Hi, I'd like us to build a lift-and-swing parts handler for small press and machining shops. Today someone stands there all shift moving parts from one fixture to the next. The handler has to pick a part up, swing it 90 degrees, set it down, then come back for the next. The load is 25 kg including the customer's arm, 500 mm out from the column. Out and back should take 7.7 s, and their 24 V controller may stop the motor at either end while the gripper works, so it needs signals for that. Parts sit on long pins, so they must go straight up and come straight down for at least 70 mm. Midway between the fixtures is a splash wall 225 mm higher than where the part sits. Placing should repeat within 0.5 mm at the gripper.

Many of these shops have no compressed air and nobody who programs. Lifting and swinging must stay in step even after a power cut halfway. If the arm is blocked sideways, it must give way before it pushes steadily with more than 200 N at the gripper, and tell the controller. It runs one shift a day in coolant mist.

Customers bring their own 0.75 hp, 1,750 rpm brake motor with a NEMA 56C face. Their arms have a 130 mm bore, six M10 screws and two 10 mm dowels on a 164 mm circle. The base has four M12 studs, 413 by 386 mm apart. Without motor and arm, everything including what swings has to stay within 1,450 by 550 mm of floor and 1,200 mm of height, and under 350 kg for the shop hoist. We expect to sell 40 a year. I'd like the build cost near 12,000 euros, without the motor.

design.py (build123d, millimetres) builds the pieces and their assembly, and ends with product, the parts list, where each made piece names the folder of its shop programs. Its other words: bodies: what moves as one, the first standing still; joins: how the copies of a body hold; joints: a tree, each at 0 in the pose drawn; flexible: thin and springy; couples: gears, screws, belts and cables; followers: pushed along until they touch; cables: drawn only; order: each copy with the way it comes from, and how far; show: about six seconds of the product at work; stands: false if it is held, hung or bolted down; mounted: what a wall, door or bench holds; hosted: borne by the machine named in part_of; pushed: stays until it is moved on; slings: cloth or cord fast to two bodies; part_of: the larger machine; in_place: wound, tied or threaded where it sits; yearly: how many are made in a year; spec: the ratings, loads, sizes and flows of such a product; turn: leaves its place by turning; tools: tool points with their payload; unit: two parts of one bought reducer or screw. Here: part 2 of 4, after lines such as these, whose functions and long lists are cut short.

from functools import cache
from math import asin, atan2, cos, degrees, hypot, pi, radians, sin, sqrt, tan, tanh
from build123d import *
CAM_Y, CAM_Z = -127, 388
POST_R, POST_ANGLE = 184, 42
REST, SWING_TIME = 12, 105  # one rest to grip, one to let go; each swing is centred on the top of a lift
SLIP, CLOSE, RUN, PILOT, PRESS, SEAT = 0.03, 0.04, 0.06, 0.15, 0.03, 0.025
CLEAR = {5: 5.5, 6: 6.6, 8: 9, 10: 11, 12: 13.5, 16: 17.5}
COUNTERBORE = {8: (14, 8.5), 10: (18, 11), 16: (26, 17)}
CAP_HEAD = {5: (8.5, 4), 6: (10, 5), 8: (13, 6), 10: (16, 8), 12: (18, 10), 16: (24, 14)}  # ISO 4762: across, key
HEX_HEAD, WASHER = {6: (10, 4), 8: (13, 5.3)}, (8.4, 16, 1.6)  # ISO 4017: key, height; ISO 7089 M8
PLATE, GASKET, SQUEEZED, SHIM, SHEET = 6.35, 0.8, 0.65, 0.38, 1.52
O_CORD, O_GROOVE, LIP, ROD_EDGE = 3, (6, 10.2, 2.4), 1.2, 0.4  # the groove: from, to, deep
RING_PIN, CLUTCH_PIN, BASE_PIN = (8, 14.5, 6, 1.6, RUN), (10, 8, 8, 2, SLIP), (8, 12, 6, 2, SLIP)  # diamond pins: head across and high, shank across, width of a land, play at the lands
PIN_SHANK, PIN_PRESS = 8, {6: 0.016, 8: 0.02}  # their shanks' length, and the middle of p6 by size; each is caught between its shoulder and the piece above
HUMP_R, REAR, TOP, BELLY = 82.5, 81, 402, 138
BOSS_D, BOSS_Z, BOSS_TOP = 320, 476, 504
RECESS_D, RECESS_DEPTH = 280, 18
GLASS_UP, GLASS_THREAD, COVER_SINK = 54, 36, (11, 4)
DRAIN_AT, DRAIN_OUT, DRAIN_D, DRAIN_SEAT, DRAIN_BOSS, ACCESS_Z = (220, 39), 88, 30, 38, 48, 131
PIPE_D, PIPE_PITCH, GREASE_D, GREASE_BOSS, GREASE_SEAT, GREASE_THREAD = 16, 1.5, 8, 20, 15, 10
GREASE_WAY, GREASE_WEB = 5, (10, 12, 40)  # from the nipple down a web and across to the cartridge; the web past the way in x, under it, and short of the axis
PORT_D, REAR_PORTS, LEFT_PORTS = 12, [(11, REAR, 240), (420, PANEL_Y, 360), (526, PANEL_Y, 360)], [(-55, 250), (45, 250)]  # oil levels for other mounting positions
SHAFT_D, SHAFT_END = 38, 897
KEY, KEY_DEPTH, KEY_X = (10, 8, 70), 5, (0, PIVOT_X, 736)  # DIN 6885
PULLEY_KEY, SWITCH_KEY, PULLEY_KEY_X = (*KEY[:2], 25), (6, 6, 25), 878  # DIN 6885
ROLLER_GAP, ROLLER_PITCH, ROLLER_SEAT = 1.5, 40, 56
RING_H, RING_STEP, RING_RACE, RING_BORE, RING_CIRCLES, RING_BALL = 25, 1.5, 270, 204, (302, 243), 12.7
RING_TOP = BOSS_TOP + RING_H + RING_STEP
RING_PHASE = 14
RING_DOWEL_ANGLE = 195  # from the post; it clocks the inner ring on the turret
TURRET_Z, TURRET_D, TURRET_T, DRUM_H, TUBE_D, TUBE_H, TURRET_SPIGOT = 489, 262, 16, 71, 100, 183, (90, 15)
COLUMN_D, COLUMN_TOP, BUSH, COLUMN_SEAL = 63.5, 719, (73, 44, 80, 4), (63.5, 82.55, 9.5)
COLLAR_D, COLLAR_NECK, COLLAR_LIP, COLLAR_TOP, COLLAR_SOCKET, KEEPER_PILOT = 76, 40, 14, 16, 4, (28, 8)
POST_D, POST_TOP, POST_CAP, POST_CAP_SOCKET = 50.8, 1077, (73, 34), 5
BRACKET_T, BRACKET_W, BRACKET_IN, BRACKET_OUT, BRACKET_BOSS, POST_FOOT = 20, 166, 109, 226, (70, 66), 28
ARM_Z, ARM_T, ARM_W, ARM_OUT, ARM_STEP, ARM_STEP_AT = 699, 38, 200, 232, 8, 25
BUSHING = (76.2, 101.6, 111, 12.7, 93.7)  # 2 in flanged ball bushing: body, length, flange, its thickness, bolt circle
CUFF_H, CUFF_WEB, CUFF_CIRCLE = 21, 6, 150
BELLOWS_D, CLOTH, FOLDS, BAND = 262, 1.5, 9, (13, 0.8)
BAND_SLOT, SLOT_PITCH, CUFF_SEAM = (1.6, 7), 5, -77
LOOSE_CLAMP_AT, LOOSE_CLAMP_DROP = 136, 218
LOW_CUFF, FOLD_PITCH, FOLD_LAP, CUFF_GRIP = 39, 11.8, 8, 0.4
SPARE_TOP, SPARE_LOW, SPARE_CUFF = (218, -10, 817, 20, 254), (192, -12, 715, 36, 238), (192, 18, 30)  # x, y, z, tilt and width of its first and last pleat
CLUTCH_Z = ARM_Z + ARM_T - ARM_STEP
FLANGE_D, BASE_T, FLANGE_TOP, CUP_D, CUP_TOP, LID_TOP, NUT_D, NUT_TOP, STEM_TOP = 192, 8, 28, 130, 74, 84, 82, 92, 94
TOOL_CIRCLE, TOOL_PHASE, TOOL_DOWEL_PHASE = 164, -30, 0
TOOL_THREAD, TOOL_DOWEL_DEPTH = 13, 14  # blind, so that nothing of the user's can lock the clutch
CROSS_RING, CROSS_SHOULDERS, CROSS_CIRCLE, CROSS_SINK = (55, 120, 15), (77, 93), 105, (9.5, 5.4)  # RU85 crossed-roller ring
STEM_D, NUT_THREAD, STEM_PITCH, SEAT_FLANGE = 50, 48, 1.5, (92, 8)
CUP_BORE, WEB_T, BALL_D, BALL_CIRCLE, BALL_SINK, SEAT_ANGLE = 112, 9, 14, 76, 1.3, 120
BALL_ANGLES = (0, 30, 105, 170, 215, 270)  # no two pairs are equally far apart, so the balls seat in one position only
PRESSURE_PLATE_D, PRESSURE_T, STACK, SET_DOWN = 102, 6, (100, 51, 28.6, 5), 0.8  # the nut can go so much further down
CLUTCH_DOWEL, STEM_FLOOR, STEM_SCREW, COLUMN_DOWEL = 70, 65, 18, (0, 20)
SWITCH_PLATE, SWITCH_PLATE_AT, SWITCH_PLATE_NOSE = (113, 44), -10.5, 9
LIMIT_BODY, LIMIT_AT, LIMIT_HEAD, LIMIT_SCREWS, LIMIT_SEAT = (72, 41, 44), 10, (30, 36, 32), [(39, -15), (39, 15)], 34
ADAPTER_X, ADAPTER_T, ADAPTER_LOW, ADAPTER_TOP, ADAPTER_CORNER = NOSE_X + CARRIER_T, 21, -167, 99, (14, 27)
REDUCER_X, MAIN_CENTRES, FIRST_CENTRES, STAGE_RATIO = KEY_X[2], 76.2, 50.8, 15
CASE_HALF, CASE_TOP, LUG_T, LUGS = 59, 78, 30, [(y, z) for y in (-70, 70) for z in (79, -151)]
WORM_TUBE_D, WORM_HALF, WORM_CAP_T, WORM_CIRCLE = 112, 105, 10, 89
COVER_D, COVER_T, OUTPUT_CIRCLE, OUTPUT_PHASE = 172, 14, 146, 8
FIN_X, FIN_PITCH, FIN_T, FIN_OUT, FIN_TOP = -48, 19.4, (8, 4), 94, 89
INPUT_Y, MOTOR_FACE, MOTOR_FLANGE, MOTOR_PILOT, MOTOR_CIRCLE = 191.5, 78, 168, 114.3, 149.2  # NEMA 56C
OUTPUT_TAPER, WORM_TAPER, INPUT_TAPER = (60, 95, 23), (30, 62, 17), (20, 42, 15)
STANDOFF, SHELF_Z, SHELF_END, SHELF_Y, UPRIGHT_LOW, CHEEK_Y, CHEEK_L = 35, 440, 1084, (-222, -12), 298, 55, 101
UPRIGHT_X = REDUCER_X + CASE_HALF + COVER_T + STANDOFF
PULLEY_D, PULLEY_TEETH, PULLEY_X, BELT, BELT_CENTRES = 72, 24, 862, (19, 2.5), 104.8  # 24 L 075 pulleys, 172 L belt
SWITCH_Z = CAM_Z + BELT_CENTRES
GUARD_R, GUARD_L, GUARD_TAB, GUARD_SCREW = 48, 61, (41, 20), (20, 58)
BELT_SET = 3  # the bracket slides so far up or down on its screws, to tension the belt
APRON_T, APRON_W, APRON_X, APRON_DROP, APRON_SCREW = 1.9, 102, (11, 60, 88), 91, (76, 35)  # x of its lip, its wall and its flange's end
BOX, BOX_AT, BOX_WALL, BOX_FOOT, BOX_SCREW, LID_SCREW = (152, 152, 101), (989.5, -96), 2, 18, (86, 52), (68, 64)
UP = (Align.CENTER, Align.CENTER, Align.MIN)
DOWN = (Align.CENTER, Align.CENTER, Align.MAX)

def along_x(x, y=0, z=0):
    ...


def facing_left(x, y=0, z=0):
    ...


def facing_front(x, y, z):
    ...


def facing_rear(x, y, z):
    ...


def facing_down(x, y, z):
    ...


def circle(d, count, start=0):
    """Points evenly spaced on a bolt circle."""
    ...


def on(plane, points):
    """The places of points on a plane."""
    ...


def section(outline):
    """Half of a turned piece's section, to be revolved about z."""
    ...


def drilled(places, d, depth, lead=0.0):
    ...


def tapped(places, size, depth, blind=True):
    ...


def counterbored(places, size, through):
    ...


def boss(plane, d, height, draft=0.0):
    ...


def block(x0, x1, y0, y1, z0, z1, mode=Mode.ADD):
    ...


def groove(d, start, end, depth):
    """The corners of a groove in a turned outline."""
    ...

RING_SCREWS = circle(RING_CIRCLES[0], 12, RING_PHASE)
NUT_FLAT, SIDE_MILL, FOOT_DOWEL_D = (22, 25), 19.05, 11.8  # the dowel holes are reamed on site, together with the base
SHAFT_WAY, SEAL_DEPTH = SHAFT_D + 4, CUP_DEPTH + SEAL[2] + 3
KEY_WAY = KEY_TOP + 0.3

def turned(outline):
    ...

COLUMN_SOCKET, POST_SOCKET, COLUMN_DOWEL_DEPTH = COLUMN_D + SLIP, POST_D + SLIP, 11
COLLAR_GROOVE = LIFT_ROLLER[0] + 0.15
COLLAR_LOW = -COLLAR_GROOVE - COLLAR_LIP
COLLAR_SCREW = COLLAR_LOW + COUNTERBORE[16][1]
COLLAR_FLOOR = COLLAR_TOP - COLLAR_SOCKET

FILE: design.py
LIFT_COLLAR = [(KEEPER_PILOT[0], 0, 0.5), (COLLAR_D, 0, 0.5), (COLLAR_D, COLLAR_TOP, 1), (COLUMN_D + 0.2, COLLAR_TOP, 0.5), (COLUMN_D + 0.2, COLLAR_FLOOR, 0.4), (KEEPER_PILOT[0], COLLAR_FLOOR)]
COLLAR_KEEPER = [(COUNTERBORE[16][0], COLLAR_LOW), (COLLAR_D, COLLAR_LOW, 1), (COLLAR_D, -COLLAR_GROOVE, 0.5), (COLLAR_NECK, -COLLAR_GROOVE), (COLLAR_NECK, 0), (KEEPER_PILOT[0] - 0.25, 0), (KEEPER_PILOT[0] - 0.25, KEEPER_PILOT[1], 1), (CLEAR[16], KEEPER_PILOT[1]), (CLEAR[16], COLLAR_SCREW), (COUNTERBORE[16][0], COLLAR_SCREW)]


def make_lift_collar():  # the column stands on the lever's roller by this hard ring
    return turned(LIFT_COLLAR)


def make_collar_keeper():  # closes the roller's groove, and draws the column down if it sticks
    return turned(COLLAR_KEEPER)


BRACKET_SCREWS = [(RING_CIRCLES[1] / 2 * cos(radians(a)), RING_CIRCLES[1] / 2 * sin(radians(a))) for a in (-30, 0, 30)]
BRACKET_DOWELS = [(RING_CIRCLES[1] / 2 * cos(radians(a)), RING_CIRCLES[1] / 2 * sin(radians(a))) for a in (-15, 15)]


def bracket_blank(stock=0):
    with BuildPart() as part:
        with BuildSketch(Plane.XY.offset(-stock)) as plan:
            with Locations((86, 0)):
                Rectangle(BRACKET_OUT - 86, BRACKET_W, align=(Align.MIN, Align.CENTER))
            fillet(plan.vertices().group_by(Axis.X)[-1], 34)
            Circle(BRACKET_IN, mode=Mode.SUBTRACT)
        extrude(amount=BRACKET_T + stock, taper=1.5)
        boss(Plane(Location((POST_R, 0, BRACKET_T))), BRACKET_BOSS[0] - 3, BRACKET_BOSS[1] - BRACKET_T + stock, 2)
        fillet(part.edges().filter_by(GeomType.CIRCLE).filter_by(lambda e: e.is_closed).sort_by(Axis.Z)[0], 5)
    return part.part


def make_post_bracket():
    with BuildPart() as part:
        add(bracket_blank())
        drilled([(POST_R, 0, BRACKET_BOSS[1])], POST_SOCKET, BRACKET_BOSS[1] - POST_FOOT, 1)
        counterbored([facing_down(POST_R, 0, 0)], 16, POST_FOOT)
        counterbored(on(Plane.XY.offset(BRACKET_T), BRACKET_SCREWS), 8, BRACKET_T)
        drilled(on(Plane.XY.offset(BRACKET_T), BRACKET_DOWELS), 8, BRACKET_T)
    return part.part


CAP_SCREW = POST_CAP[1] - COUNTERBORE[16][1]
POST_STOP = [(POST_SOCKET, 0, 0.5), (POST_CAP[0], 0, 1), (POST_CAP[0], POST_CAP[1], 1.5), (COUNTERBORE[16][0], POST_CAP[1]), (COUNTERBORE[16][0], CAP_SCREW), (CLEAR[16], CAP_SCREW), (CLEAR[16], POST_CAP_SOCKET), (POST_SOCKET, POST_CAP_SOCKET)]


def make_post_cap():
    return turned(POST_STOP)


BUSHING_SCREWS = [(POST_R + x, y) for x, y in circle(BUSHING[4], 4, 45)]
CLUTCH_DOWELS, CUFF_SCREWS = circle(2 * CLUTCH_DOWEL, 2), circle(CUFF_CIRCLE, 4, 45)
ARM_CORNER, ARM_CLEAR, BUSHING_THREAD, CUFF_THREAD = 45, FLANGE_D + 2, (8, 18), (6, 14)
BUSHING_SEAT = BUSHING[0] + 0.6  # the bushing finds the post before its screws are tightened
COLUMN_DOWEL_WAY = 8.2  # the socket locates the column; the dowel only keeps it from turning
VENTS, VENT_D, VENT_RUN, VENT_DEEP = [(80, -24), (80, 24)], 19, 40, 18  # the bellows breathes through the cuff ring and under the arm


def arm_outline():
    with BuildSketch() as plan:
        Rectangle(ARM_OUT, ARM_W, align=(Align.MIN, Align.CENTER))
        fillet(plan.vertices().group_by(Axis.X)[-1], ARM_CORNER)
        Circle(ARM_W / 2)
    return plan.sketch


def make_guide_arm():
    under = facing_down(0, 0, 0)
    with BuildPart() as part:
        extrude(arm_outline(), ARM_T)
        block(-ARM_W, ARM_STEP_AT, -ARM_W, ARM_W, ARM_T - ARM_STEP, ARM_T, Mode.SUBTRACT)
        drilled([(0, 0, ARM_T)], ARM_CLEAR, ARM_STEP)
        drilled([under], COLUMN_SOCKET, COLUMN_TOP - ARM_Z, 1)
        drilled([under], CLEAR[16], ARM_T)
        drilled([facing_down(POST_R, 0, 0)], BUSHING_SEAT, ARM_T, 1)
        with BuildSketch():
            with Locations(*[(x + VENT_RUN / 2, y) for x, y in VENTS]):
                SlotCenterToCenter(VENT_RUN, SIDE_MILL)
        extrude(amount=VENT_DEEP, mode=Mode.SUBTRACT)
        tapped(on(under, BUSHING_SCREWS), *BUSHING_THREAD)
        tapped(on(under, CUFF_SCREWS), *CUFF_THREAD)
        for at, d in zip(CLUTCH_DOWELS, (10, CLUTCH_PIN[2])):
            drilled([(*at, ARM_T - ARM_STEP)], d, ARM_T - ARM_STEP)
        drilled([(*COLUMN_DOWEL, ARM_T)], COLUMN_DOWEL_WAY, ARM_T)
    return part.part


CUFF_RING = [(RING_BORE - 16, -CUFF_H, 0.5), (RING_BORE, -CUFF_H, 1), (RING_BORE, 0, 0.5), (COLUMN_D + 0.2, 0), (COLUMN_D + 0.2, -CUFF_WEB, 0.5), (RING_BORE - 16, -CUFF_WEB)]


def make_cuff_ring():
    with BuildPart() as part:
        revolve(section(CUFF_RING), Axis.Z)
        drilled(on(Plane.XY, CUFF_SCREWS), CLEAR[6], CUFF_WEB)
        drilled(on(Plane.XY, VENTS), VENT_D, CUFF_WEB)
    return part.part


# Overload clutch: the tool flange runs on a crossed-roller ring, and disc springs press six greased balls through it into seats in the hub.
# The flange turns on its ring only when the clutch has tripped; the joints list it engaged, as one with the column
# The nut sets the torque from 40 to 110 N m, where the stem's shoulder stops it. As drawn, 2.8 kN gives about 80 N m with friction.

CROSS_Z = BASE_T + 1
CROSS_TOP = CROSS_Z + CROSS_RING[2]
SEAT_Z = CROSS_TOP + SEAT_FLANGE[1]
WEB_Z, WEB_TOP, BALL_Z = SEAT_Z + 0.3, SEAT_Z + WEB_T, SEAT_Z + BALL_D / 2 - BALL_SINK
STACK_Z = BALL_Z + BALL_D / 2 + PRESSURE_T
STACK_TOP = STACK_Z + STACK[2]
STEM_STEP, HUB_END, FLANGE_Z, CUP_RIM, SKIRT_Z = STACK_TOP - SET_DOWN, CROSS_Z + 0.5, BASE_T + 0.5, CUP_TOP - 1, CUP_TOP - 4
THREAD_FROM, STEM_THREAD, CROSS_THREAD, BASE_DOWEL_DEPTH = STEM_STEP + 4, 12, 12, 12
STEM_RELIEF = (STEM_STEP, THREAD_FROM, 1.25)
CLUTCH_BASE = [(CLEAR[16], 0), (FLANGE_D, 0, 0.5), (FLANGE_D, BASE_T, 1), (CROSS_SHOULDERS[0], BASE_T), (CROSS_SHOULDERS[0], CROSS_Z, 0.3), (CLEAR[16], CROSS_Z)]
CROSS_SHAFT, CROSS_BORE = CROSS_RING[0] - SEAT, CROSS_RING[1] + SEAT  # both are ground after hardening
HUB_SPIGOT = [(CLEAR[16], HUB_END), (CROSS_SHAFT, HUB_END, 1), (CROSS_SHAFT, CROSS_TOP), (SEAT_FLANGE[0], CROSS_TOP, 0.5), (SEAT_FLANGE[0], SEAT_Z, 0.5)]
CLUTCH_HUB = [*HUB_SPIGOT, (STEM_D - RUN, SEAT_Z, 0.5), (STEM_D - RUN, STEM_STEP), *groove(NUT_THREAD, *STEM_RELIEF), (NUT_THREAD, STEM_TOP, 1), (COUNTERBORE[16][0], STEM_TOP), (COUNTERBORE[16][0], STEM_FLOOR), (CLEAR[16], STEM_FLOOR)]
BALLS = [circle(BALL_CIRCLE, 1, angle)[0] for angle in BALL_ANGLES]
BALL_SEATS = [circle(BALL_CIRCLE, 1, angle + 0.03 * (-1) ** k)[0] for k, angle in enumerate(BALL_ANGLES)]  # staggered, which takes the balls' play out of their holes
STEM_SCREWS, CROSS_SCREWS = circle(2 * STEM_SCREW, 2), circle(CROSS_CIRCLE, 8, 22.5)
BASE_DOWELS = STEM_SCREWS
SEAT_DEPTH, SEAT_PILOT = BALL_SINK + BALL_D / 2 * (1 / sin(radians(SEAT_ANGLE / 2)) - 1), (4, 4)
FLANGE_POCKET = [(STEM_D + 1, WEB_TOP, 0.5), (STEM_D + 1, WEB_Z, 1), (SEAT_FLANGE[0] + 2, WEB_Z), (SEAT_FLANGE[0] + 2, CROSS_TOP, 0.5), (CROSS_BORE, CROSS_TOP), (CROSS_BORE, FLANGE_Z, 0.5)]
TOOL_FLANGE = [(FLANGE_D, FLANGE_Z, 1), (FLANGE_D, FLANGE_TOP, 1), (CUP_D, FLANGE_TOP), (CUP_D, CUP_RIM, 0.5), (CUP_BORE, CUP_RIM, 0.5), (CUP_BORE, WEB_TOP), *FLANGE_POCKET]
TOOL_SCREWS, TOOL_DOWELS = circle(TOOL_CIRCLE, 6, TOOL_PHASE), circle(TOOL_CIRCLE, 2, TOOL_DOWEL_PHASE)
PRESSURE_PLATE = [(STEM_D + 0.2, STACK_Z - PRESSURE_T, 0.5), (PRESSURE_PLATE_D, STACK_Z - PRESSURE_T, 0.5), (PRESSURE_PLATE_D, STACK_Z, 0.5), (STEM_D + 0.2, STACK_Z, 0.5)]
SPRING_COVER = [(NUT_THREAD + 0.2, STACK_TOP, 0.3), (STACK[0] + 1, STACK_TOP), (STACK[0] + 1, SKIRT_Z, 0.5), (CUP_BORE - 1, SKIRT_Z, 0.5), (CUP_BORE - 1, CUP_TOP), (CUP_D, CUP_TOP, 0.5), (CUP_D, LID_TOP, 1), (NUT_THREAD + 0.2, LID_TOP, 0.5)]
CLUTCH_NUT = [(NUT_THREAD, LID_TOP), (NUT_D, LID_TOP, 0.5), (NUT_D, NUT_TOP, 1.5), (NUT_THREAD, NUT_TOP)]
SPANNER_HOLES, SPANNER_D = circle((NUT_D + NUT_THREAD) / 2, 2), 6
NUT_LOCK, NUT_WALL, LOCK_SCREW = facing_rear(0, NUT_D / 2, (LID_TOP + NUT_TOP) / 2 - 0.3), (NUT_D - NUT_THREAD) / 2, (4, 16)


def make_clutch_base():
    with BuildPart() as part:
        revolve(section(CLUTCH_BASE), Axis.Z)
        drilled(on(Plane.XY.offset(BASE_T), CLUTCH_DOWELS), 10, BASE_T)
        for at, d in zip(BASE_DOWELS, (8, BASE_PIN[2])):
            drilled([(*at, CROSS_Z)], d, CROSS_Z)
    return part.part


def make_clutch_hub():  # the column's screw clamps the ring between it and the base
    seats = on(Plane.XY.offset(SEAT_Z), BALL_SEATS)
    with BuildPart() as part:
        revolve(section(CLUTCH_HUB), Axis.Z)
        with Locations(*seats):
            Cone(0, SEAT_DEPTH * tan(radians(SEAT_ANGLE / 2)), SEAT_DEPTH, align=DOWN, mode=Mode.SUBTRACT)
        drilled(seats, *SEAT_PILOT)
        drilled(on(facing_down(0, 0, HUB_END), BASE_DOWELS), 8, BASE_DOWEL_DEPTH)
        tapped(on(Plane.XY.offset(STEM_TOP), STEM_SCREWS), 5, STEM_THREAD)
    return part.part


def make_tool_flange():
    with BuildPart() as part:
        revolve(section(TOOL_FLANGE), Axis.Z)
        drilled(on(Plane.XY.offset(WEB_TOP), BALLS), BALL_D + SLIP, WEB_T)
        tapped(on(facing_down(0, 0, CROSS_TOP), CROSS_SCREWS), 5, CROSS_THREAD)
        tapped(on(Plane.XY.offset(FLANGE_TOP), TOOL_SCREWS), 10, TOOL_THREAD)
        drilled(on(Plane.XY.offset(FLANGE_TOP), TOOL_DOWELS), 10, TOOL_DOWEL_DEPTH)
    return part.part


def make_pressure_plate():
    return turned(PRESSURE_PLATE)


def make_spring_cover():
    return turned(SPRING_COVER)


def make_clutch_nut():
    with BuildPart() as part:
        revolve(section(CLUTCH_NUT), Axis.Z)
        drilled(on(Plane.XY.offset(NUT_TOP), SPANNER_HOLES), SPANNER_D, NUT_TOP - LID_TOP)
        tapped([NUT_LOCK], LOCK_SCREW[0], NUT_WALL + 1, blind=False)
    return part.part


SINK = 11.2


def make_switch_plate():
    with BuildPart() as part:
        with BuildSketch() as plan:
            with Locations((SWITCH_PLATE_AT, 0)):
                Rectangle(*SWITCH_PLATE)
            chamfer(plan.vertices().group_by(Axis.X)[0], SWITCH_PLATE_NOSE)
            fillet(plan.vertices(), 2)
        extrude(amount=PLATE)
        with Locations(*on(Plane.XY.offset(PLATE), STEM_SCREWS)):
            CounterSinkHole(CLEAR[5] / 2, SINK / 2, counter_sink_angle=90)
        tapped(on(Plane.XY.offset(PLATE), LIMIT_SCREWS), 5, PLATE, blind=False)
    return part.part


# Switch bracket and belt guard

OUTPUT_BOLTS = circle(OUTPUT_CIRCLE, 6, OUTPUT_PHASE)
STANDOFFS = [OUTPUT_BOLTS[k] for k in (0, 3, 4, 5)]
UPRIGHT_OUTLINE = (SHELF_Y[0] - CAM_Y, UPRIGHT_LOW - CAM_Z, CAM_Y - SHELF_Y[0], SHELF_Z - PLATE - CAM_Z)
SHELF_OUTLINE = (0, SHELF_Y[0] - CAM_Y, SHELF_END - UPRIGHT_X, SHELF_Y[1] - CAM_Y)
CHEEK_OUTLINE, CHEEK_COPE = (0, 0, CHEEK_L, SHELF_Z - PLATE - UPRIGHT_LOW), (70, 12)
BELT_SLOT = (PULLEY_X + BELT[0] / 2 + 2 - UPRIGHT_X, 34, PULLEY_D + 16)
BOX_SCREWS = [(x * BOX_SCREW[0], y * BOX_SCREW[1]) for x in (-1, 1) for y in (-1, 1)]
SHELF_SCREWS = [(BOX_AT[0] - UPRIGHT_X + x, BOX_AT[1] - CAM_Y + y) for x, y in BOX_SCREWS] + [(x, way * y) for x, y in (GUARD_SCREW, APRON_SCREW) for way in (-1, 1)]


def plate_outline(x0, y0, x1, y1):
    with BuildSketch() as sketch:
        with Locations((x0, y0)):
            Rectangle(x1 - x0, y1 - y0, align=Align.MIN)
    return sketch.sketch


def make_upright():
    with BuildPart() as part:
        extrude(plate_outline(*UPRIGHT_OUTLINE), PLATE)
        drilled([(0, 0, PLATE)], SHAFT_WAY + 4, PLATE)
        with BuildSketch():
            with Locations(*STANDOFFS):
                SlotCenterToCenter(2 * BELT_SET, CLEAR[8], rotation=90)
        extrude(amount=PLATE, mode=Mode.SUBTRACT)
    return part.part


def make_shelf():
    with BuildPart() as part:
        extrude(plate_outline(*SHELF_OUTLINE), PLATE)
        with BuildSketch():
            with Locations((BELT_SLOT[0], 0)):
                RectangleRounded(*BELT_SLOT[1:], 4)
        extrude(amount=PLATE, mode=Mode.SUBTRACT)
        tapped(on(Plane.XY.offset(PLATE), SHELF_SCREWS), 6, PLATE, blind=False)
    return part.part


def make_cheek():
    with BuildPart() as part:
        with BuildSketch() as side:
            add(plate_outline(*CHEEK_OUTLINE))
            fillet(side.vertices().sort_by_distance((CHEEK_L, 0, 0))[0], 6)
            with Locations((0, CHEEK_OUTLINE[3])):  # coped, to clear the shelf's weld and the guard's screw
                RectangleRounded(*CHEEK_COPE, 5, mode=Mode.SUBTRACT)
        extrude(amount=PLATE)
    return part.part


GUARD_UP, GUARD_BEND = SWITCH_Z - SHELF_Z, 2


def arch(r, low):
    with BuildSketch(Plane.YZ) as sketch:
        with Locations((0, GUARD_UP)):
            Circle(r)
        with Locations((0, low)):
            Rectangle(2 * r, GUARD_UP - low, align=(Align.CENTER, Align.MIN))
    return sketch.sketch


def make_belt_guard():
    bend_z = GUARD_BEND + SHEET
    with BuildPart() as part:
        extrude(arch(GUARD_R, bend_z), GUARD_L)
        extrude(arch(GUARD_R - SHEET, 0), GUARD_L, mode=Mode.SUBTRACT)
        with BuildSketch(Plane.YZ):
            with BuildLine():
                y, end = GUARD_R + GUARD_BEND, GUARD_R + GUARD_TAB[1]
                RadiusArc((GUARD_R - SHEET, bend_z), (y, 0), -bend_z)
                Polyline((y, 0), (end, 0), (end, SHEET), (y, SHEET))
                RadiusArc((y, SHEET), (GUARD_R, bend_z), GUARD_BEND)
                Line((GUARD_R, bend_z), (GUARD_R - SHEET, bend_z))
            make_face()
            mirror(about=Plane.YZ)
        extrude(amount=GUARD_TAB[0])
        drilled([(GUARD_SCREW[0], y * GUARD_SCREW[1], SHEET) for y in (-1, 1)], CLEAR[6], SHEET)
    return part.part


def make_guard_end():
    with BuildPart() as part:
        extrude(arch(GUARD_R - SHEET, GUARD_BEND), SHEET)
    return part.part


def make_pulley_guard():  # shuts the nip of the lower pulley in between the cheeks; z points down
    (lip, wall, end), half = APRON_X, APRON_T / 2
    with BuildPart() as part:
        with BuildSketch(Plane.XZ):
            with BuildLine():
                FilletPolyline((end, half), (wall, half), (wall, APRON_DROP), (lip, APRON_DROP), radius=GUARD_BEND + half)
            trace(line_width=APRON_T)
        extrude(amount=APRON_W / 2, both=True)
        drilled(on(Plane.XY.offset(APRON_T), SHELF_SCREWS[6:]), CLEAR[6], APRON_T)
    return part.part


# Bought: fasteners, bearings and seals

def shank(d, length):
    return [(0, -length), (d, -length, 0.6), (d, 0)]


def hexagon(across, plane=Plane.XY):
    with BuildSketch(plane) as sketch:
        RegularPolygon(across / 2, 6, major_radius=False)
    return sketch.sketch


def socketed(outline, key, top, depth):
    with BuildPart() as part:
        revolve(section(outline), Axis.Z)
        extrude(hexagon(key, Plane.XY.offset(top)), -depth, mode=Mode.SUBTRACT)
    return part.part


def make_cap_screw(d, length):  # ISO 4762
    head, key = CAP_HEAD[d]
    return socketed([*shank(d, length), (head, 0), (head, d, 0.09 * d), (0, d)], key, d, 0.55 * d)


def make_button_screw(length):  # ISO 7380 M6
    return socketed([*shank(6, length), (10.5, 0), (10.5, 0.5), (9.5, 1.3), (7.6, 2.4), (4.8, 3.3), (0, 3.3)], 4, 3.3, 2)


def make_low_screw(length):  # DIN 7984 M6
    return socketed([*shank(6, length), (10, 0), (10, 4, 0.5), (0, 4)], 4, 4, 3)


def make_sunk_screw(length):  # ISO 10642 M5
    return socketed([(0, -length), (5, -length, 0.6), (5, (5 - SINK) / 2), (SINK, 0), (0, 0)], 3, 0, 2)


def make_set_screw(d, length):  # ISO 4026
    return socketed([*shank(d, length), (0, 0)], d / 2, 0, 3)


def make_hex_bolt(d, length):  # ISO 4017
    key, height = HEX_HEAD[d]
    with BuildPart() as part:
        extrude(hexagon(key), height)
        revolve(section([(0, 0), (1.16 * key, 0), (1.16 * key, height, 0.07 * key), (0, height)]), Axis.Z, mode=Mode.INTERSECT)
        revolve(section([*shank(d, length), (0, 0)]), Axis.Z)
    return part.part


def make_washer():
    bore, outside, thick = WASHER
    return turned([(bore, 0), (outside, 0), (outside, thick), (bore, thick)])


def make_foot_nut():  # ISO 4032 M12
    with BuildPart() as part:
        extrude(hexagon(18), 10.8)
        revolve(section([(12, 0), (20.9, 0, 1.3), (20.9, 10.8, 1.3), (12, 10.8)]), Axis.Z, mode=Mode.INTERSECT)
    return part.part


STUD_L = 65


def make_foot_stud():  # it belongs to the user's base
    return turned([*shank(12, STUD_L), (0, 0)])


def make_dowel(d, length):  # ISO 2338
    return turned([(0, 0), (d, 0, d / 10), (d, length, d / 10), (0, length)])


def make_diamond_pin(d, head, stem, land, play):
    """It is pressed in to its shoulder, at z = 0; the head bears on two lands across y, and lets its hole stray along x."""
    with BuildPart() as part:
        revolve(section([(0, 0), (d - play, 0), (d - play, head, d / 10), (0, head)]), Axis.Z)
        with BuildSketch():
            Polygon((land / 2, d / 2), (-land / 2, d / 2), (-0.35 * d, 0), (-land / 2, -d / 2), (land / 2, -d / 2), (0.35 * d, 0), align=None)
        extrude(amount=head, mode=Mode.INTERSECT)
        revolve(section([*shank(stem + PIN_PRESS[stem], PIN_SHANK), (0, 0)]), Axis.Z)
    return part.part


def make_pull_dowel(d, length):  # ISO 8735 m6, with an M6 thread to draw it by
    return turned([(0, 0), (d + 0.01, 0, d / 10), (d + 0.01, length, d / 10), (6, length), (6, length - 10), (0, length - 10)])


def make_coiled_pin(d, length):  # ISO 8748, as it sits in its hole
    return turned([(d / 2, 0), (d, 0, d / 10), (d, length, d / 10), (d / 2, length)])


def make_key(width, height, length):  # DIN 6885 A
    with BuildPart() as part:
        with BuildSketch():
            SlotOverall(length, width)
        extrude(amount=height)
    return part.part


def make_standoff():
    with BuildPart() as part:
        extrude(hexagon(19), STANDOFF)
        revolve(section([*shank(8, 25), (0, 0)]), Axis.Z)
        drilled([(0, 0, STANDOFF)], 8, 14)
    return part.part


def make_cone(bore, outside, width):
    """The inner ring of a tapered roller bearing with its rollers; its back is on z = 0."""
    rib = (bore + outside) / 2
    return turned([(bore, 0, 1.3), (rib - 0.5, 0), (rib - 0.5, 0.2 * width), (outside - 5, 0.2 * width), (outside - 11, width - 1), (bore, width - 1)])


def make_cup(bore, outside, width):
    return turned([(outside - 4.9, 0.2 * width), (outside, 0.2 * width), (outside, width, 0.5), (outside - 10.9, width), (outside - 10.9, width - 1)])


def make_lip_seal(bore, outside, width):
    return turned([(bore - LIP, 0), (bore + 6, 0), (bore + 6, width - 2), (outside - 4, width - 2), (outside - 4, 0), (outside, 0, 0.5), (outside, width), (bore + 3, width), (bore - LIP, width / 3)])


def make_o_ring(bore):
    with BuildPart() as part:
        Torus((bore + O_CORD) / 2, O_CORD / 2)
    return part.part


def make_roller(d, width, stud, length):  # an index drive's cam follower, with a plain oversize stud; tyre and stud are drawn as one
    return turned([(0, -length), (stud + SEAT, -length, 0.7), (stud + SEAT, 0), (stud + 5, 0), (stud + 5, ROLLER_GAP), (d, ROLLER_GAP, 0.5), (d, ROLLER_GAP + width, 0.5), (0, ROLLER_GAP + width)])


def make_ball():
    with BuildPart() as part:
        Sphere(BALL_D / 2)
    return part.part

def make_spring_stack():  # DIN 2093 C 100, in series; the loose discs are drawn as one
    outside, bore, height, count = STACK
    step, leaf = height / count, 2.7
    with BuildPart() as part:
        for k in range(count):
            z, way = (k + k % 2) * step, 1 if k % 2 else -1
            revolve(section([(bore, z - way * step), (bore + 1, z - way * step), (outside, z - way * leaf), (outside, z), (outside - 1, z), (bore, z - way * (step - leaf))]), Axis.Z)
    return part.part


CROSS_RACE = sum(CROSS_SHOULDERS) / 2


def cross_ring(seat, shoulder, race):  # the rollers and seals are left off
    width = CROSS_RING[2]
    return [(seat, 0, 0.6), (shoulder, 0), (shoulder, 1), (race, 1), (race, width - 1), (shoulder, width - 1), (shoulder, width), (seat, width, 0.6)]


def make_cross_inner():
    return turned(cross_ring(CROSS_RING[0], CROSS_SHOULDERS[0], CROSS_RACE - CLOSE))


def make_cross_outer():
    places = on(facing_down(0, 0, 0), CROSS_SCREWS)
    with BuildPart() as part:
        revolve(section(cross_ring(CROSS_RING[1], CROSS_SHOULDERS[1], CROSS_RACE)), Axis.Z)
        drilled(places, CLEAR[5], CROSS_RING[2])
        drilled(places, *CROSS_SINK)
    return part.part


RING_MIDDLE, RING_SEAL, LOW_SEAL, NIPPLE_WELL, NIPPLE_THREAD = 12, (284, 3), (276, 1.5), 18, 8
RING_NIPPLE = Rot(Z=RING_PHASE + 105) * along_x(BOSS_D / 2 - 9, 0, RING_MIDDLE).location  # sunk, at the rear between two screws
RING_INNER_H = RING_H + RING_STEP


def make_ring_outer():
    with BuildPart() as part:
        revolve(section([(RING_RACE + 2, -3), (RECESS_D - PILOT, -3, 0.5), (RECESS_D - PILOT, 0), (BOSS_D, 0, 0.5), (BOSS_D, RING_H, 1), (RING_SEAL[0], RING_H), (RING_SEAL[0], RING_H - RING_SEAL[1]), (RING_RACE + 2, RING_H - RING_SEAL[1])]), Axis.Z)
        with Locations((0, 0, RING_MIDDLE)):
            Torus(RING_RACE / 2, RING_BALL / 2, mode=Mode.SUBTRACT)
        counterbored(on(Plane.XY.offset(RING_H), RING_SCREWS), 8, RING_H)
        drilled([(0, 0, LOW_SEAL[1] + RING_SEAL[1])], LOW_SEAL[0], RING_SEAL[1])
        drilled([RING_NIPPLE * Pos(Z=10)], NIPPLE_WELL, 10)
        drilled([RING_NIPPLE], GREASE_D, NIPPLE_THREAD)
        drilled([RING_NIPPLE], GREASE_WAY, 2 * NIPPLE_THREAD)
    return part.part


def make_ring_inner():
    with BuildPart() as part:
        low = TURRET_Z + TURRET_T - BOSS_TOP
        revolve(section([(RING_BORE, low, 1), (RING_RACE - 2, low), (RING_RACE - 2, RING_INNER_H, 1), (RING_BORE, RING_INNER_H, 0.5)]), Axis.Z)
        with Locations((0, 0, RING_MIDDLE)):
            Torus(RING_RACE / 2, RING_BALL / 2, mode=Mode.SUBTRACT)
        counterbored(on(Plane.XY.offset(RING_INNER_H), circle(RING_CIRCLES[1], 12)), 8, RING_INNER_H)
        drilled(on(Plane.XY.offset(RING_INNER_H), BRACKET_DOWELS), 8, 14)
        drilled([facing_down(*circle(RING_CIRCLES[1], 1, RING_DOWEL_ANGLE)[0], low)], 8, 15)
    return part.part


def make_ring_balls():
    with BuildPart() as part:
        revolve(section([(RING_RACE - 1, -2), (RING_RACE + 1, -2), (RING_RACE + 1, 2), (RING_RACE - 1, 2)]), Axis.Z)
        with Locations(*circle(RING_RACE, 30, 6)):
            Sphere(RING_BALL / 2)
    return part.part


def make_ring_seal(outside):
    return turned([(RING_RACE - 2 - LIP, 0), (outside, 0), (outside, 1), (outside - 4, RING_SEAL[1]), (RING_RACE - 2 - LIP, RING_SEAL[1])])


def make_ball_bushing():
    body, length, flange, thick, bolts = BUSHING
    with BuildPart() as part:
        revolve(section([(POST_D + 0.01, -thick, 1), (flange, -thick, 0.5), (flange, 0), (body - SLIP, 0), (body - SLIP, length - thick, 1), (POST_D + 0.01, length - thick, 1)]), Axis.Z)
        drilled(on(Plane.XY, circle(bolts, 4, 45)), CLEAR[8], thick)
    return part.part


CUFF_D, PLEATS_H = RING_BORE + 2 * CLOTH, FOLDS * FOLD_PITCH
PLEATS_Z = RING_TOP + 0.5 + LOW_CUFF


def make_bellows():
    outside = [(BELLOWS_D if k % 2 else CUFF_D, k * FOLD_PITCH / 2) for k in range(2 * FOLDS + 1)]
    inside = [(max(d - FOLD_LAP, RING_BORE + 0.5), z) for d, z in outside]
    return turned(outside + inside[::-1])


def make_cuff(height):
    with BuildPart() as part:
        revolve(section([(RING_BORE - CUFF_GRIP, 0), (CUFF_D, 0), (CUFF_D, height), (RING_BORE - CUFF_GRIP, height)]), Axis.Z)
        with PolarLocations(CUFF_D / 2, 3, CUFF_SEAM - 2, 6):  # the rows of its seam
            Box(1, 1, height, align=UP, mode=Mode.SUBTRACT)
    return part.part


def make_spare_bellows():
    d, cone, cuff = SPARE_CUFF
    pleats = [[a + (b - a) * k / (2 * FOLDS) for a, b in zip(SPARE_TOP, SPARE_LOW)] for k in range(2 * FOLDS + 1)]
    pleats = [(Pos(x, y, z) * Rot(Y=tilt), d if k % 2 else wide) for k, (x, y, z, tilt, wide) in enumerate(pleats)]
    rings = [(pleats[0][0] * Pos(Z=up), d) for up in (cone + cuff, cone)] + pleats + [(pleats[-1][0] * Pos(Z=-down), d) for down in (cone / 2, cone / 2 + cuff)]
    with BuildPart() as part:
        for less, mode in ((0, Mode.ADD), (3 * CLOTH, Mode.SUBTRACT)):
            for place, across in rings:
                with BuildSketch(place):
                    Circle((across - less) / 2)
            loft(ruled=True, mode=mode)
        extrude(Plane.XY.offset(ARM_Z + ARM_T) * arm_outline(), -ARM_Z, mode=Mode.SUBTRACT)
        drilled([(0, 0, CLUTCH_Z + FLANGE_TOP + 1)], ARM_CLEAR, ARM_T)
        block(0, LOOSE_CLAMP_AT + BAND[0] / 2 + 0.5, -ARM_W, ARM_W, 0, ARM_Z + ARM_T + 1, Mode.SUBTRACT)
    return part.part


def make_band_clamp():
    d = CUFF_D
    with BuildPart() as part:
        revolve(section([(d, 0), (d + 2 * BAND[1], 0), (d + 2 * BAND[1], BAND[0]), (d, BAND[0])]), Axis.Z)
        with Locations((0, 0, BAND[0] / 2)), PolarLocations(d / 2, round(pi * d * 5 / 6 / SLOT_PITCH), 30, 300):
            Box(4, *BAND_SLOT, mode=Mode.SUBTRACT)
        block(d / 2 + 0.3, d / 2 + 5, -9, 9, 0, BAND[0])
        boss(facing_front(d / 2 + 6.5, 10, BAND[0] / 2), 10, 27)
    return part.part


def make_loose_clamp():
    half = ARM_W / 2
    with BuildPart() as part:
        with BuildSketch(Plane.YZ):
            with BuildLine():
                for out in (0, BAND[1]):
                    Line((0, out), (half + 1, out))
                    RadiusArc((half + 1, out), (half + 7 + out, -5), 6.1 + out)
                    ThreePointArc((half + 7 + out, -5), (half + 18 + out, -LOOSE_CLAMP_DROP / 2), (half + 5 + out, -LOOSE_CLAMP_DROP))
                Line((0, 0), (0, BAND[1]))
                Line((half + 5, -LOOSE_CLAMP_DROP), (half + 5 + BAND[1], -LOOSE_CLAMP_DROP))
            make_face()
            mirror(about=Plane.YZ)
        extrude(amount=BAND[0] / 2, both=True)
        with Locations(*[(0, 0, -z) for z in range(2 * SLOT_PITCH, LOOSE_CLAMP_DROP - 4 * SLOT_PITCH, SLOT_PITCH)]):
            Box(BAND_SLOT[1], 2 * ARM_W, BAND_SLOT[0], mode=Mode.SUBTRACT)
        boss(Plane(Location((0, -half - 10, -LOOSE_CLAMP_DROP - 12))), 10, 27)
    return part.part


def make_sight_glass():  # the seal under its head is left off
    return turned([(28, -10), (GLASS_THREAD, -10, 1), (GLASS_THREAD, 0), (50, 0), (50, 7, 1.5), (42, 7), (40, 4), (40, 1.5), (28, 1.5)])


def make_sight_window():
    return turned([(0, 1.5), (40, 1.5), (40, 4), (0, 4)])


def make_drain_plug():  # the sizes of DIN 908 M30x1.5; the seal under its head is left off
    return socketed([*shank(DRAIN_D, 14), (36, 0), (36, 4, 0.7), (0, 4)], 17, 4, 9)


def make_port_plug():  # DIN 906 M12x1.5
    return socketed([*shank(PORT_D, 10), (0, 0)], 6, 0, 5)


def make_breather():
    with BuildPart() as part:
        revolve(section([(6, -10), (PIPE_D, -10, 1), (PIPE_D, 12), (33, 12, 1), (33, 40, 3), (0, 40), (0, 30), (6, 30)]), Axis.Z)
        extrude(hexagon(22, Plane.XY.offset(1)), 6)
        drilled([(0, 0, 30)], 6, 40)
        block(-13, 13, -3, 3, 24, 30, Mode.SUBTRACT)  # the air turns in the cap, and leaves by its underside
        drilled(on(Plane.XY.offset(24), circle(22, 2)), 4, 12)
    return part.part


def square_plug(d, across, height, thread):
    with BuildPart() as part:
        revolve(section([(0, -thread), (d, -thread, 1), (d, 3), (0, 3)]), Axis.Z)
        Box(across, across, height, align=UP)
        chamfer(part.edges().group_by(Axis.Z)[-1], 1)
    return part.part


def make_filler_plug():
    return square_plug(PIPE_D, 10, 12, 10)


def make_grease_nipple():  # DIN 71412 M8x1
    with BuildPart() as part:
        revolve(section([*shank(GREASE_D, 7), (5, 0), (5, 6), (6.5, 7.5), (6.5, 9), (4, 11), (0, 11)]), Axis.Z)
        extrude(hexagon(9), 3)
    return part.part


# Bought: the double worm reducer, about the point where the camshaft's axis meets the worm's plane

WORM_Z, INPUT_X = -MAIN_CENTRES, FIRST_CENTRES
LUG_X = ADAPTER_X + ADAPTER_T - REDUCER_X
WHEEL_ROOM, WHEEL_R, FIRST_WHEEL_R, MESH_GAP = 132, 56, 36, 0.8
OUTPUT_AT, WORM_AT, INPUT_AT, SLEEVE_D, SLEEVE_COLLAR = 27, 80, 34, 60, (100, 84, 103)
FILL_AT, LEVEL_AT, OIL_DRAIN_AT, DATA_PLATE = (-4, 24, 92), (-28, -99, -9), (60, -76, -88), (-50, 14, 87)
CAP_FACE = facing_front(0, -WORM_HALF, WORM_Z)
WORM_BOLTS, INNER_BOLTS = circle(WORM_CIRCLE, 6, 30), circle(OUTPUT_CIRCLE, 4)


def fins(first, root, tip):
    """Across the row of fins from the first: tapered, rounded at tip and root; y is the height."""
    with BuildSketch() as row:
        with Locations(*[(FIN_X + k * FIN_PITCH, root) for k in range(first, 6)]):
            Trapezoid(FIN_T[0], tip - root, degrees(atan2(tip - root, (FIN_T[0] - FIN_T[1]) / 2)), align=(Align.CENTER, Align.MIN))
        with Locations((0, root)):
            Rectangle(2 * CASE_HALF, 5, align=(Align.CENTER, Align.MAX))
        fillet(row.vertices().group_by(Axis.Y)[-1], 1.5)
        fillet([v for v in row.vertices() if abs(v.Y - root) < 0.01 and abs(v.X) < CASE_HALF - 0.01], 4)
    return row.sketch


def make_reducer_case():
    with BuildPart() as part:
        with BuildSketch(along_x(-CASE_HALF)) as end:
            with Locations((0, CASE_TOP)):
                Rectangle(2 * HUMP_R, 2 * HUMP_R, align=(Align.CENTER, Align.MAX))
            fillet(end.vertices(), 30)
        extrude(amount=2 * CASE_HALF)
        boss(facing_rear(0, -WORM_HALF, WORM_Z), WORM_TUBE_D, 2 * WORM_HALF)
        with BuildSketch(Plane.XZ.offset(HUMP_R - 0.5), Plane.XZ.offset(26 - HUMP_R)):
            with BuildLine():
                FilletPolyline((LUG_X, 91), (LUG_X + LUG_T, 91), (LUG_X + LUG_T, 66), (-50, 60), (-50, 20), (-66, 24), (-76, 54), (LUG_X, 60), radius=3, close=True)
            make_face()
            with BuildLine():
                FilletPolyline((LUG_X, -165), (LUG_X + LUG_T, -165), (LUG_X + LUG_T, -138), (-30, -115), (-50, -70), (-64, -75), (-72, -130), (LUG_X, -140), radius=3, close=True)
            make_face()
        extrude(amount=-25.5)
        with BuildSketch(Plane.XY.offset(DATA_PLATE[2])):
            with Locations((DATA_PLATE[0], 0)):
                RectangleRounded(56, 118, 5)
        extrude(amount=-14)
        with BuildSketch(mode=Mode.PRIVATE) as sides:
            Polygon((-FIN_OUT, -46), (FIN_OUT, -46), (FIN_OUT, 38), (HUMP_R - 4, 52), (4 - HUMP_R, 52), (-FIN_OUT, 38), align=None)
        row = extrude(fins(0, HUMP_R, FIN_OUT), CASE_TOP, both=True, mode=Mode.PRIVATE) & extrude(Plane.YZ * sides.sketch, CASE_HALF, both=True, mode=Mode.PRIVATE)
        add([row, mirror(row, Plane.XZ, mode=Mode.PRIVATE)])
        with BuildSketch(mode=Mode.PRIVATE) as top:
            Polygon((-56, 70), (56, 70), (46, FIN_TOP), (-46, FIN_TOP), align=None)
        add(extrude(Plane.XZ * fins(2, CASE_TOP, FIN_TOP), HUMP_R, both=True, mode=Mode.PRIVATE) & extrude(Plane.YZ * top.sketch, CASE_HALF, both=True, mode=Mode.PRIVATE))
        with BuildSketch(Plane.XY.offset(FIN_TOP + 3)):
            with Locations((CASE_HALF - 9, 12)):
                RectangleRounded(16, 34, 5)
        extrude(amount=-20)
        boss(Plane(Location((*FILL_AT[:2], CASE_TOP - 5))), 36, FILL_AT[2] - CASE_TOP + 5)
        boss(facing_rear(*LEVEL_AT), 36, 20)
        boss(facing_left(*OIL_DRAIN_AT), 26, 25)
        drilled([along_x(CASE_HALF)], WHEEL_ROOM, 2 * CASE_HALF)
        drilled([along_x(-CASE_HALF)], COVER_D - 3, COVER_T + 7)
        drilled([CAP_FACE], WORM_TAPER[1], 2 * WORM_HALF)
        drilled(on(along_x(LUG_X + LUG_T), LUGS), CLEAR[10], LUG_T)
        drilled(on(facing_left(LUG_X + LUG_T), LUGS), COUNTERBORE[10][0] + 2, 60)
        drilled(on(CAP_FACE, WORM_BOLTS) + on(along_x(CASE_HALF), OUTPUT_BOLTS) + on(facing_left(-CASE_HALF), INNER_BOLTS), 8, 18)
        drilled([Plane(Location(FILL_AT)), facing_front(*LEVEL_AT)], 24, 10)
        drilled([along_x(*OIL_DRAIN_AT)], PIPE_D, 10)
    return part.part


def make_worm_cap():
    with BuildPart() as part:
        revolve(section([(0, 0), (WORM_TAPER[1] - 10, 0), (WORM_TAPER[1] - 10, WORM_AT + WORM_TAPER[2] - WORM_HALF), (WORM_TAPER[1], WORM_AT + WORM_TAPER[2] - WORM_HALF), (WORM_TAPER[1], 0), (WORM_TUBE_D, 0), (WORM_TUBE_D, WORM_CAP_T, 2), (0, WORM_CAP_T)]), Axis.Z)
        drilled(on(Plane.XY.offset(WORM_CAP_T), WORM_BOLTS), CLEAR[8], WORM_CAP_T)
    return part.part


def output_cover(d, bolts):
    seat = OUTPUT_AT - CASE_HALF
    with BuildPart() as part:
        revolve(section([(OUTPUT_TAPER[1], seat), (WHEEL_ROOM, seat, 1), (WHEEL_ROOM, 0), (d, 0), (d, COVER_T, 2), (112, COVER_T), (108, COVER_T + 9), (SLEEVE_D + 0.2, COVER_T + 9), (SLEEVE_D + 0.2, 0), (OUTPUT_TAPER[1] - 8, 0), (OUTPUT_TAPER[1] - 8, seat + OUTPUT_TAPER[2]), (OUTPUT_TAPER[1], seat + OUTPUT_TAPER[2])]), Axis.Z)
        drilled(on(Plane.XY.offset(COVER_T), bolts), CLEAR[8], COVER_T)
    return part.part


def make_outer_cover():
    return output_cover(COVER_D, OUTPUT_BOLTS)


def make_inner_cover():
    return output_cover(COVER_D - 10, INNER_BOLTS)


BELL_Z, BELL_FLANGE_T = -18, 12


def make_first_stage_case():
    with BuildPart() as part:
        boss(facing_rear(0, WORM_HALF, WORM_Z), WORM_TUBE_D, INPUT_Y + 36 - WORM_HALF)
        boss(Plane(Location((INPUT_X, INPUT_Y, WORM_Z - 60))), 70, BELL_Z - WORM_Z + 60)
        boss(Plane(Location((INPUT_X, INPUT_Y, BELL_Z - 12))), 104, 12)
        drilled([facing_front(0, WORM_HALF, WORM_Z)], WORM_TAPER[1] - 10, 30)
        drilled([facing_front(0, WORM_HALF + 20, WORM_Z)], 2 * FIRST_WHEEL_R + 14, INPUT_Y + 6 - WORM_HALF)
        drilled([(INPUT_X, INPUT_Y, BELL_Z - 6)], INPUT_TAPER[1], BELL_Z - WORM_Z + 46)
        drilled([(INPUT_X, INPUT_Y, BELL_Z)], INPUT_TAPER[0] + 0.2, 8)
    return part.part


def make_motor_bell():  # NEMA 56C
    top = MOTOR_FACE - BELL_Z
    with BuildPart() as part:
        revolve(section([(40, 0), (104, 0), (118, top - BELL_FLANGE_T - 4), (126, top - BELL_FLANGE_T), (MOTOR_FLANGE, top - BELL_FLANGE_T, 1.5), (MOTOR_FLANGE, top, 0.7), (MOTOR_PILOT, top), (MOTOR_PILOT, top - 5), (106, top - 5), (92, 8, 3), (40, 8)]), Axis.Z)
        drilled(on(Plane.XY.offset(top), circle(MOTOR_CIRCLE, 4, 45)), 10.3, BELL_FLANGE_T)
    return part.part


def make_output_sleeve():
    collar, start, end = SLEEVE_COLLAR
    with BuildPart() as part:
        revolve(section([(SHAFT_D, -start, 1), (SLEEVE_D, -start), (SLEEVE_D, -OUTPUT_AT), (SLEEVE_D + 14, -OUTPUT_AT), (SLEEVE_D + 14, OUTPUT_AT), (SLEEVE_D, OUTPUT_AT), (SLEEVE_D, start), (collar, start, 1), (collar, start + 4), (collar - 2, start + 5), (collar, start + 6), (collar, end, 1), (SHAFT_D, end)]), Axis.Z)
        block(-KEY[0] / 2, KEY[0] / 2, 0, KEY_WAY, -start, end, Mode.SUBTRACT)
    return part.part


def make_worm_wheel(bore, r, width):
    return turned([(bore, -width / 2), (2 * r, -width / 2, 3), (2 * r, width / 2, 3), (bore, width / 2)])


def hourglass(centres, wheel_r, half):
    """The outline of a double-enveloping worm, with a groove for each turn of its thread."""
    crest = lambda z: 2 * (centres - sqrt((wheel_r + MESH_GAP) ** 2 - z * z))
    step = half / 2
    return [(crest(z) - deep, z) for k in range(-2, 3) for share, deep in ((-0.4, 9), (-0.15, 0), (0.15, 0), (0.4, 9)) for z in [(k + share) * step]]


def make_main_worm():
    d = WORM_TAPER[0]
    return turned([(0, -WORM_AT - WORM_TAPER[2]), (d, -WORM_AT - WORM_TAPER[2]), (d, -WORM_AT), (d + 8, -WORM_AT), (d + 8, -34), *hourglass(MAIN_CENTRES, WHEEL_R, 22), (d + 8, 34), (d + 8, WORM_AT), (d, WORM_AT), (d, INPUT_Y + 14), (0, INPUT_Y + 14)])


COUPLING_Z = BELL_Z + 14


def make_input_worm():  # with the jaw coupling's half for the motor's 5/8 in shaft
    d, top = INPUT_TAPER[0], COUPLING_Z - WORM_Z
    with BuildPart() as part:
        revolve(section([(0, -INPUT_AT - INPUT_TAPER[2]), (d, -INPUT_AT - INPUT_TAPER[2]), (d, -INPUT_AT), (d + 6, -INPUT_AT), (d + 6, -22), *hourglass(FIRST_CENTRES, FIRST_WHEEL_R, 14), (d + 6, 22), (d + 6, INPUT_AT), (d, INPUT_AT), (d, top), (44, top), (44, top + 18), (0, top + 18)]), Axis.Z)
        with Locations(*on(Plane.XY.offset(top + 18), circle(32, 3))):
            Cylinder(5.5, 11, align=UP)
    return part.part


def make_reducer_plug(d, across):
    return square_plug(d, across, 14, 10)


def make_level_plug():
    with BuildPart() as part:
        revolve(section([*shank(24, 10), (0, 0)]), Axis.Z)
        extrude(hexagon(26), 11)
    return part.part


def make_data_plate():
    with BuildPart() as part:
        with BuildSketch():
            RectangleRounded(48, 66, 3)
        extrude(amount=0.8)
        with Locations((0, 0, 0.8)), GridLocations(40, 58, 2, 2):  # drive rivets
            Cone(2.2, 1, 1.2, align=UP)
    return part.part


# Bought: belt drive, cam switch and limit switch

PULLEY_W, PULLEY_L, PULLEY_HUB, PULLEY_SCREW = BELT[0] + 4, 33, 56, 28
SWITCH_SHAFT, SWITCH_Y, SWITCH_UP, DISC_D, DISC_X, BOARD_Y = 19.05, CAM_Y - BOX_AT[1], SWITCH_Z - SHELF_Z, 72, (-39, -13, 13, 39), 20
SWITCH_KEY_TOP = SWITCH_SHAFT / 2 + 2.5
SIGNALS = [(-REST / 2, REST), (180 - REST / 2, REST), (-REST / 2, 180), (90, 180)]  # down at pick, down at place, grip, over the place side: from which turn, and how long
BOX_HALF, LID_Z, LID_OVER, LID_SKIRT = BOX[0] / 2, BOX[2] + 5, 3, (7, 14)


def make_pulley(bore, key, key_top):
    with BuildPart() as part:
        revolve(section([(bore, 0, 0.5), (PULLEY_D + 7, 0), (PULLEY_D + 7, 1.5), (PULLEY_D, 1.5), (PULLEY_D, PULLEY_W - 1.5), (PULLEY_D + 7, PULLEY_W - 1.5), (PULLEY_D + 7, PULLEY_W), (PULLEY_HUB, PULLEY_W), (PULLEY_HUB, PULLEY_L), (bore, PULLEY_L)]), Axis.Z)
        with BuildSketch(Plane.XY.offset(1.5)):
            with PolarLocations(PULLEY_D / 2, PULLEY_TEETH):
                Rectangle(5, 3.5)
        extrude(amount=PULLEY_W - 3, mode=Mode.SUBTRACT)
        drilled([facing_front(0, -PULLEY_HUB / 2, PULLEY_SCREW)], 6, PULLEY_HUB / 2)
        block(-key[0] / 2, key[0] / 2, 0, key_top + 0.3, 0, PULLEY_L, Mode.SUBTRACT)
    return part.part


def make_belt():  # its teeth are left off
    with BuildPart() as part:
        with BuildSketch():
            SlotCenterPoint((0, BELT_CENTRES / 2), (0, 0), PULLEY_D + 2 * BELT[1])
            SlotCenterPoint((0, BELT_CENTRES / 2), (0, 0), PULLEY_D + 0.04, mode=Mode.SUBTRACT)
        extrude(amount=BELT[0])
    return part.part


LID_SCREWS = [(x * LID_SCREW[0], y * LID_SCREW[1]) for x in (-1, 1) for y in (-1, 1)]
CONDUIT_AT, BOX_PLUG_AT = (-56, 48), (-23, 48)


def make_switch_box():
    with BuildPart() as part:
        with BuildSketch():
            RectangleRounded(*BOX[:2], 4)
        extrude(amount=BOX[2])
        with BuildSketch():
            RectangleRounded(BOX[0] + 2 * BOX_FOOT, 2 * BOX_SCREW[1] + 22, 10)
        extrude(amount=BOX_WALL)
        with BuildSketch(Plane.XY.offset(BOX_WALL)):
            RectangleRounded(BOX[0] - 2 * BOX_WALL, BOX[1] - 2 * BOX_WALL, 2)
        extrude(amount=BOX[2], mode=Mode.SUBTRACT)
        with Locations(*on(Plane.XY.offset(BOX[2]), LID_SCREWS)):
            Box(14, 22, 8, align=DOWN)
        drilled(on(Plane.XY.offset(BOX[2]), LID_SCREWS), 5, 8)
        drilled(on(Plane.XY.offset(BOX_WALL), BOX_SCREWS), CLEAR[6], BOX_WALL)
        drilled([facing_left(-BOX_HALF, SWITCH_Y, SWITCH_UP)], 40, BOX_WALL)
        drilled([along_x(BOX_HALF, *CONDUIT_AT), along_x(BOX_HALF, *BOX_PLUG_AT)], 21, BOX_WALL)
    return part.part


def make_switch_lid():
    side = BOX[0] + 2 * LID_OVER
    with BuildPart() as part:
        with BuildSketch():
            RectangleRounded(side, side, 7)
        extrude(amount=-LID_SKIRT[1])
        fillet(part.edges().group_by(Axis.Z)[-1], 3)
        with BuildSketch(Plane.XY.offset(BOX[2] - LID_Z)):
            RectangleRounded(side - 2 * BOX_WALL, side - 2 * BOX_WALL, 5)
        extrude(amount=-LID_SKIRT[1], mode=Mode.SUBTRACT)
        with BuildSketch(Plane.XZ):
            Polygon((side / 2 - 22, -LID_SKIRT[1]), (side / 2, -LID_SKIRT[1]), (side / 2, -LID_SKIRT[0]), (side / 2 - 15, -LID_SKIRT[0]), align=None)
            mirror(about=Plane.YZ)
        extrude(amount=side, both=True, mode=Mode.SUBTRACT)
        drilled(on(Plane.XY, LID_SCREWS), CLEAR[5], LID_SKIRT[1])
    return part.part


def make_lid_screw():
    with BuildPart() as part:
        revolve(section([*shank(5, 13), (10, 0), (10, 3, 1.5), (0, 3)]), Axis.Z)
        block(-0.6, 0.6, -6, 6, 1.5, 4, Mode.SUBTRACT)
    return part.part


def make_switch_bearing():
    return turned([(SWITCH_SHAFT + 0.04, -24), (40, -24, 1), (40, 0), (64, 0), (64, 3, 0.5), (58, 3), (58, 7, 1), (SWITCH_SHAFT + 0.04, 7)])


def make_switch_rotor():  # each channel is a pair of half discs, set against each other; a pair is drawn as one
    with BuildPart() as part:
        boss(Plane.XY.offset(PULLEY_X - BOX_AT[0]), SWITCH_SHAFT - SLIP, BOX_AT[0] - PULLEY_X + DISC_X[-1] + 10)
        boss(Plane.XY.offset(24.1 - BOX_HALF), 34, BOX_HALF - 24.1 + DISC_X[-1] + 6)
        for x, (start, span) in zip(DISC_X, SIGNALS):
            with Locations((0, 0, x)):
                Cylinder(DISC_D / 2 - 8, 1.5)
                Cylinder(DISC_D / 2, 1.5, span, rotation=(0, 0, -start - span), align=(Align.NONE, Align.NONE, Align.CENTER))
        with BuildSketch(facing_rear(0, SWITCH_KEY_TOP - SWITCH_KEY[1], PULLEY_KEY_X - BOX_AT[0])):
            SlotOverall(SWITCH_KEY[2], SWITCH_KEY[0], rotation=90)
        extrude(amount=SWITCH_KEY[1], mode=Mode.SUBTRACT)
    return part.part


def make_sensor_board():
    with BuildPart() as part:
        block(-56, 56, BOARD_Y, BOARD_Y + 1.6, BOX_WALL, SWITCH_UP + 20)
        block(-12, 12, BOARD_Y + 1.6, BOARD_Y + 7, SWITCH_UP + 4, SWITCH_UP + 10)
    return part.part


def make_optical_fork():
    with BuildPart() as part:
        block(-6.5, 6.5, SWITCH_Y + DISC_D / 2 - 6, BOARD_Y, -4, 4)
        block(-2, 2, SWITCH_Y, SWITCH_Y + DISC_D / 2 + 3, -4, 4, Mode.SUBTRACT)
    return part.part


LOGIC_Z, LOGIC_Y = 10, (28, 72)
RIBBON_ENDS = [(BOARD_Y + 5, SWITCH_UP + 4), (LOGIC_Y[0] + 5, LOGIC_Z + 8)]


def make_logic_board():
    with BuildPart() as part:
        block(-66, 66, *LOGIC_Y, LOGIC_Z, LOGIC_Z + 1.6)
        block(-12, 12, LOGIC_Y[0] + 2, LOGIC_Y[0] + 8, LOGIC_Z + 1.6, LOGIC_Z + 8)
        with Locations(*[(x, y, BOX_WALL) for x in (-60, 60) for y in (LOGIC_Y[0] + 5, LOGIC_Y[1] - 5)]):
            Cylinder(3, LOGIC_Z - BOX_WALL, align=UP)
    return part.part


def make_output_module():
    with BuildPart() as part:
        Box(15, 20, 25, align=UP)
    return part.part


def make_terminal_strip():  # 24 V, 0 V, earth and four outputs with their common
    with BuildPart() as part:
        Box(84, 10, 13, align=UP)
        drilled([(10 * k - 35, 0, 13) for k in range(8)], 6, 4)
    return part.part


def make_conduit_hub():
    return turned([(0, -8), (21, -8), (21, 0), (34, 0), (34, 8, 1), (26, 8), (26, 5), (0, 5)])


def make_box_plug():
    with BuildPart() as part:
        revolve(section([(0, -8), (21, -8), (21, 0), (28, 0), (28, 2), (19, 2), (19, 12), (0, 12)]), Axis.Z)
        extrude(hexagon(24, Plane.XY.offset(12)), 11)
    return part.part


LIMIT_NOSE, LIMIT_AXIS = LIMIT_AT - LIMIT_BODY[0] / 2 - LIMIT_HEAD[0], LIMIT_BODY[2] - 1 - LIMIT_HEAD[2] / 2
LIMIT_SEAM = [(-23, -1), (-23, 11), (33, 33), (47, 33)]
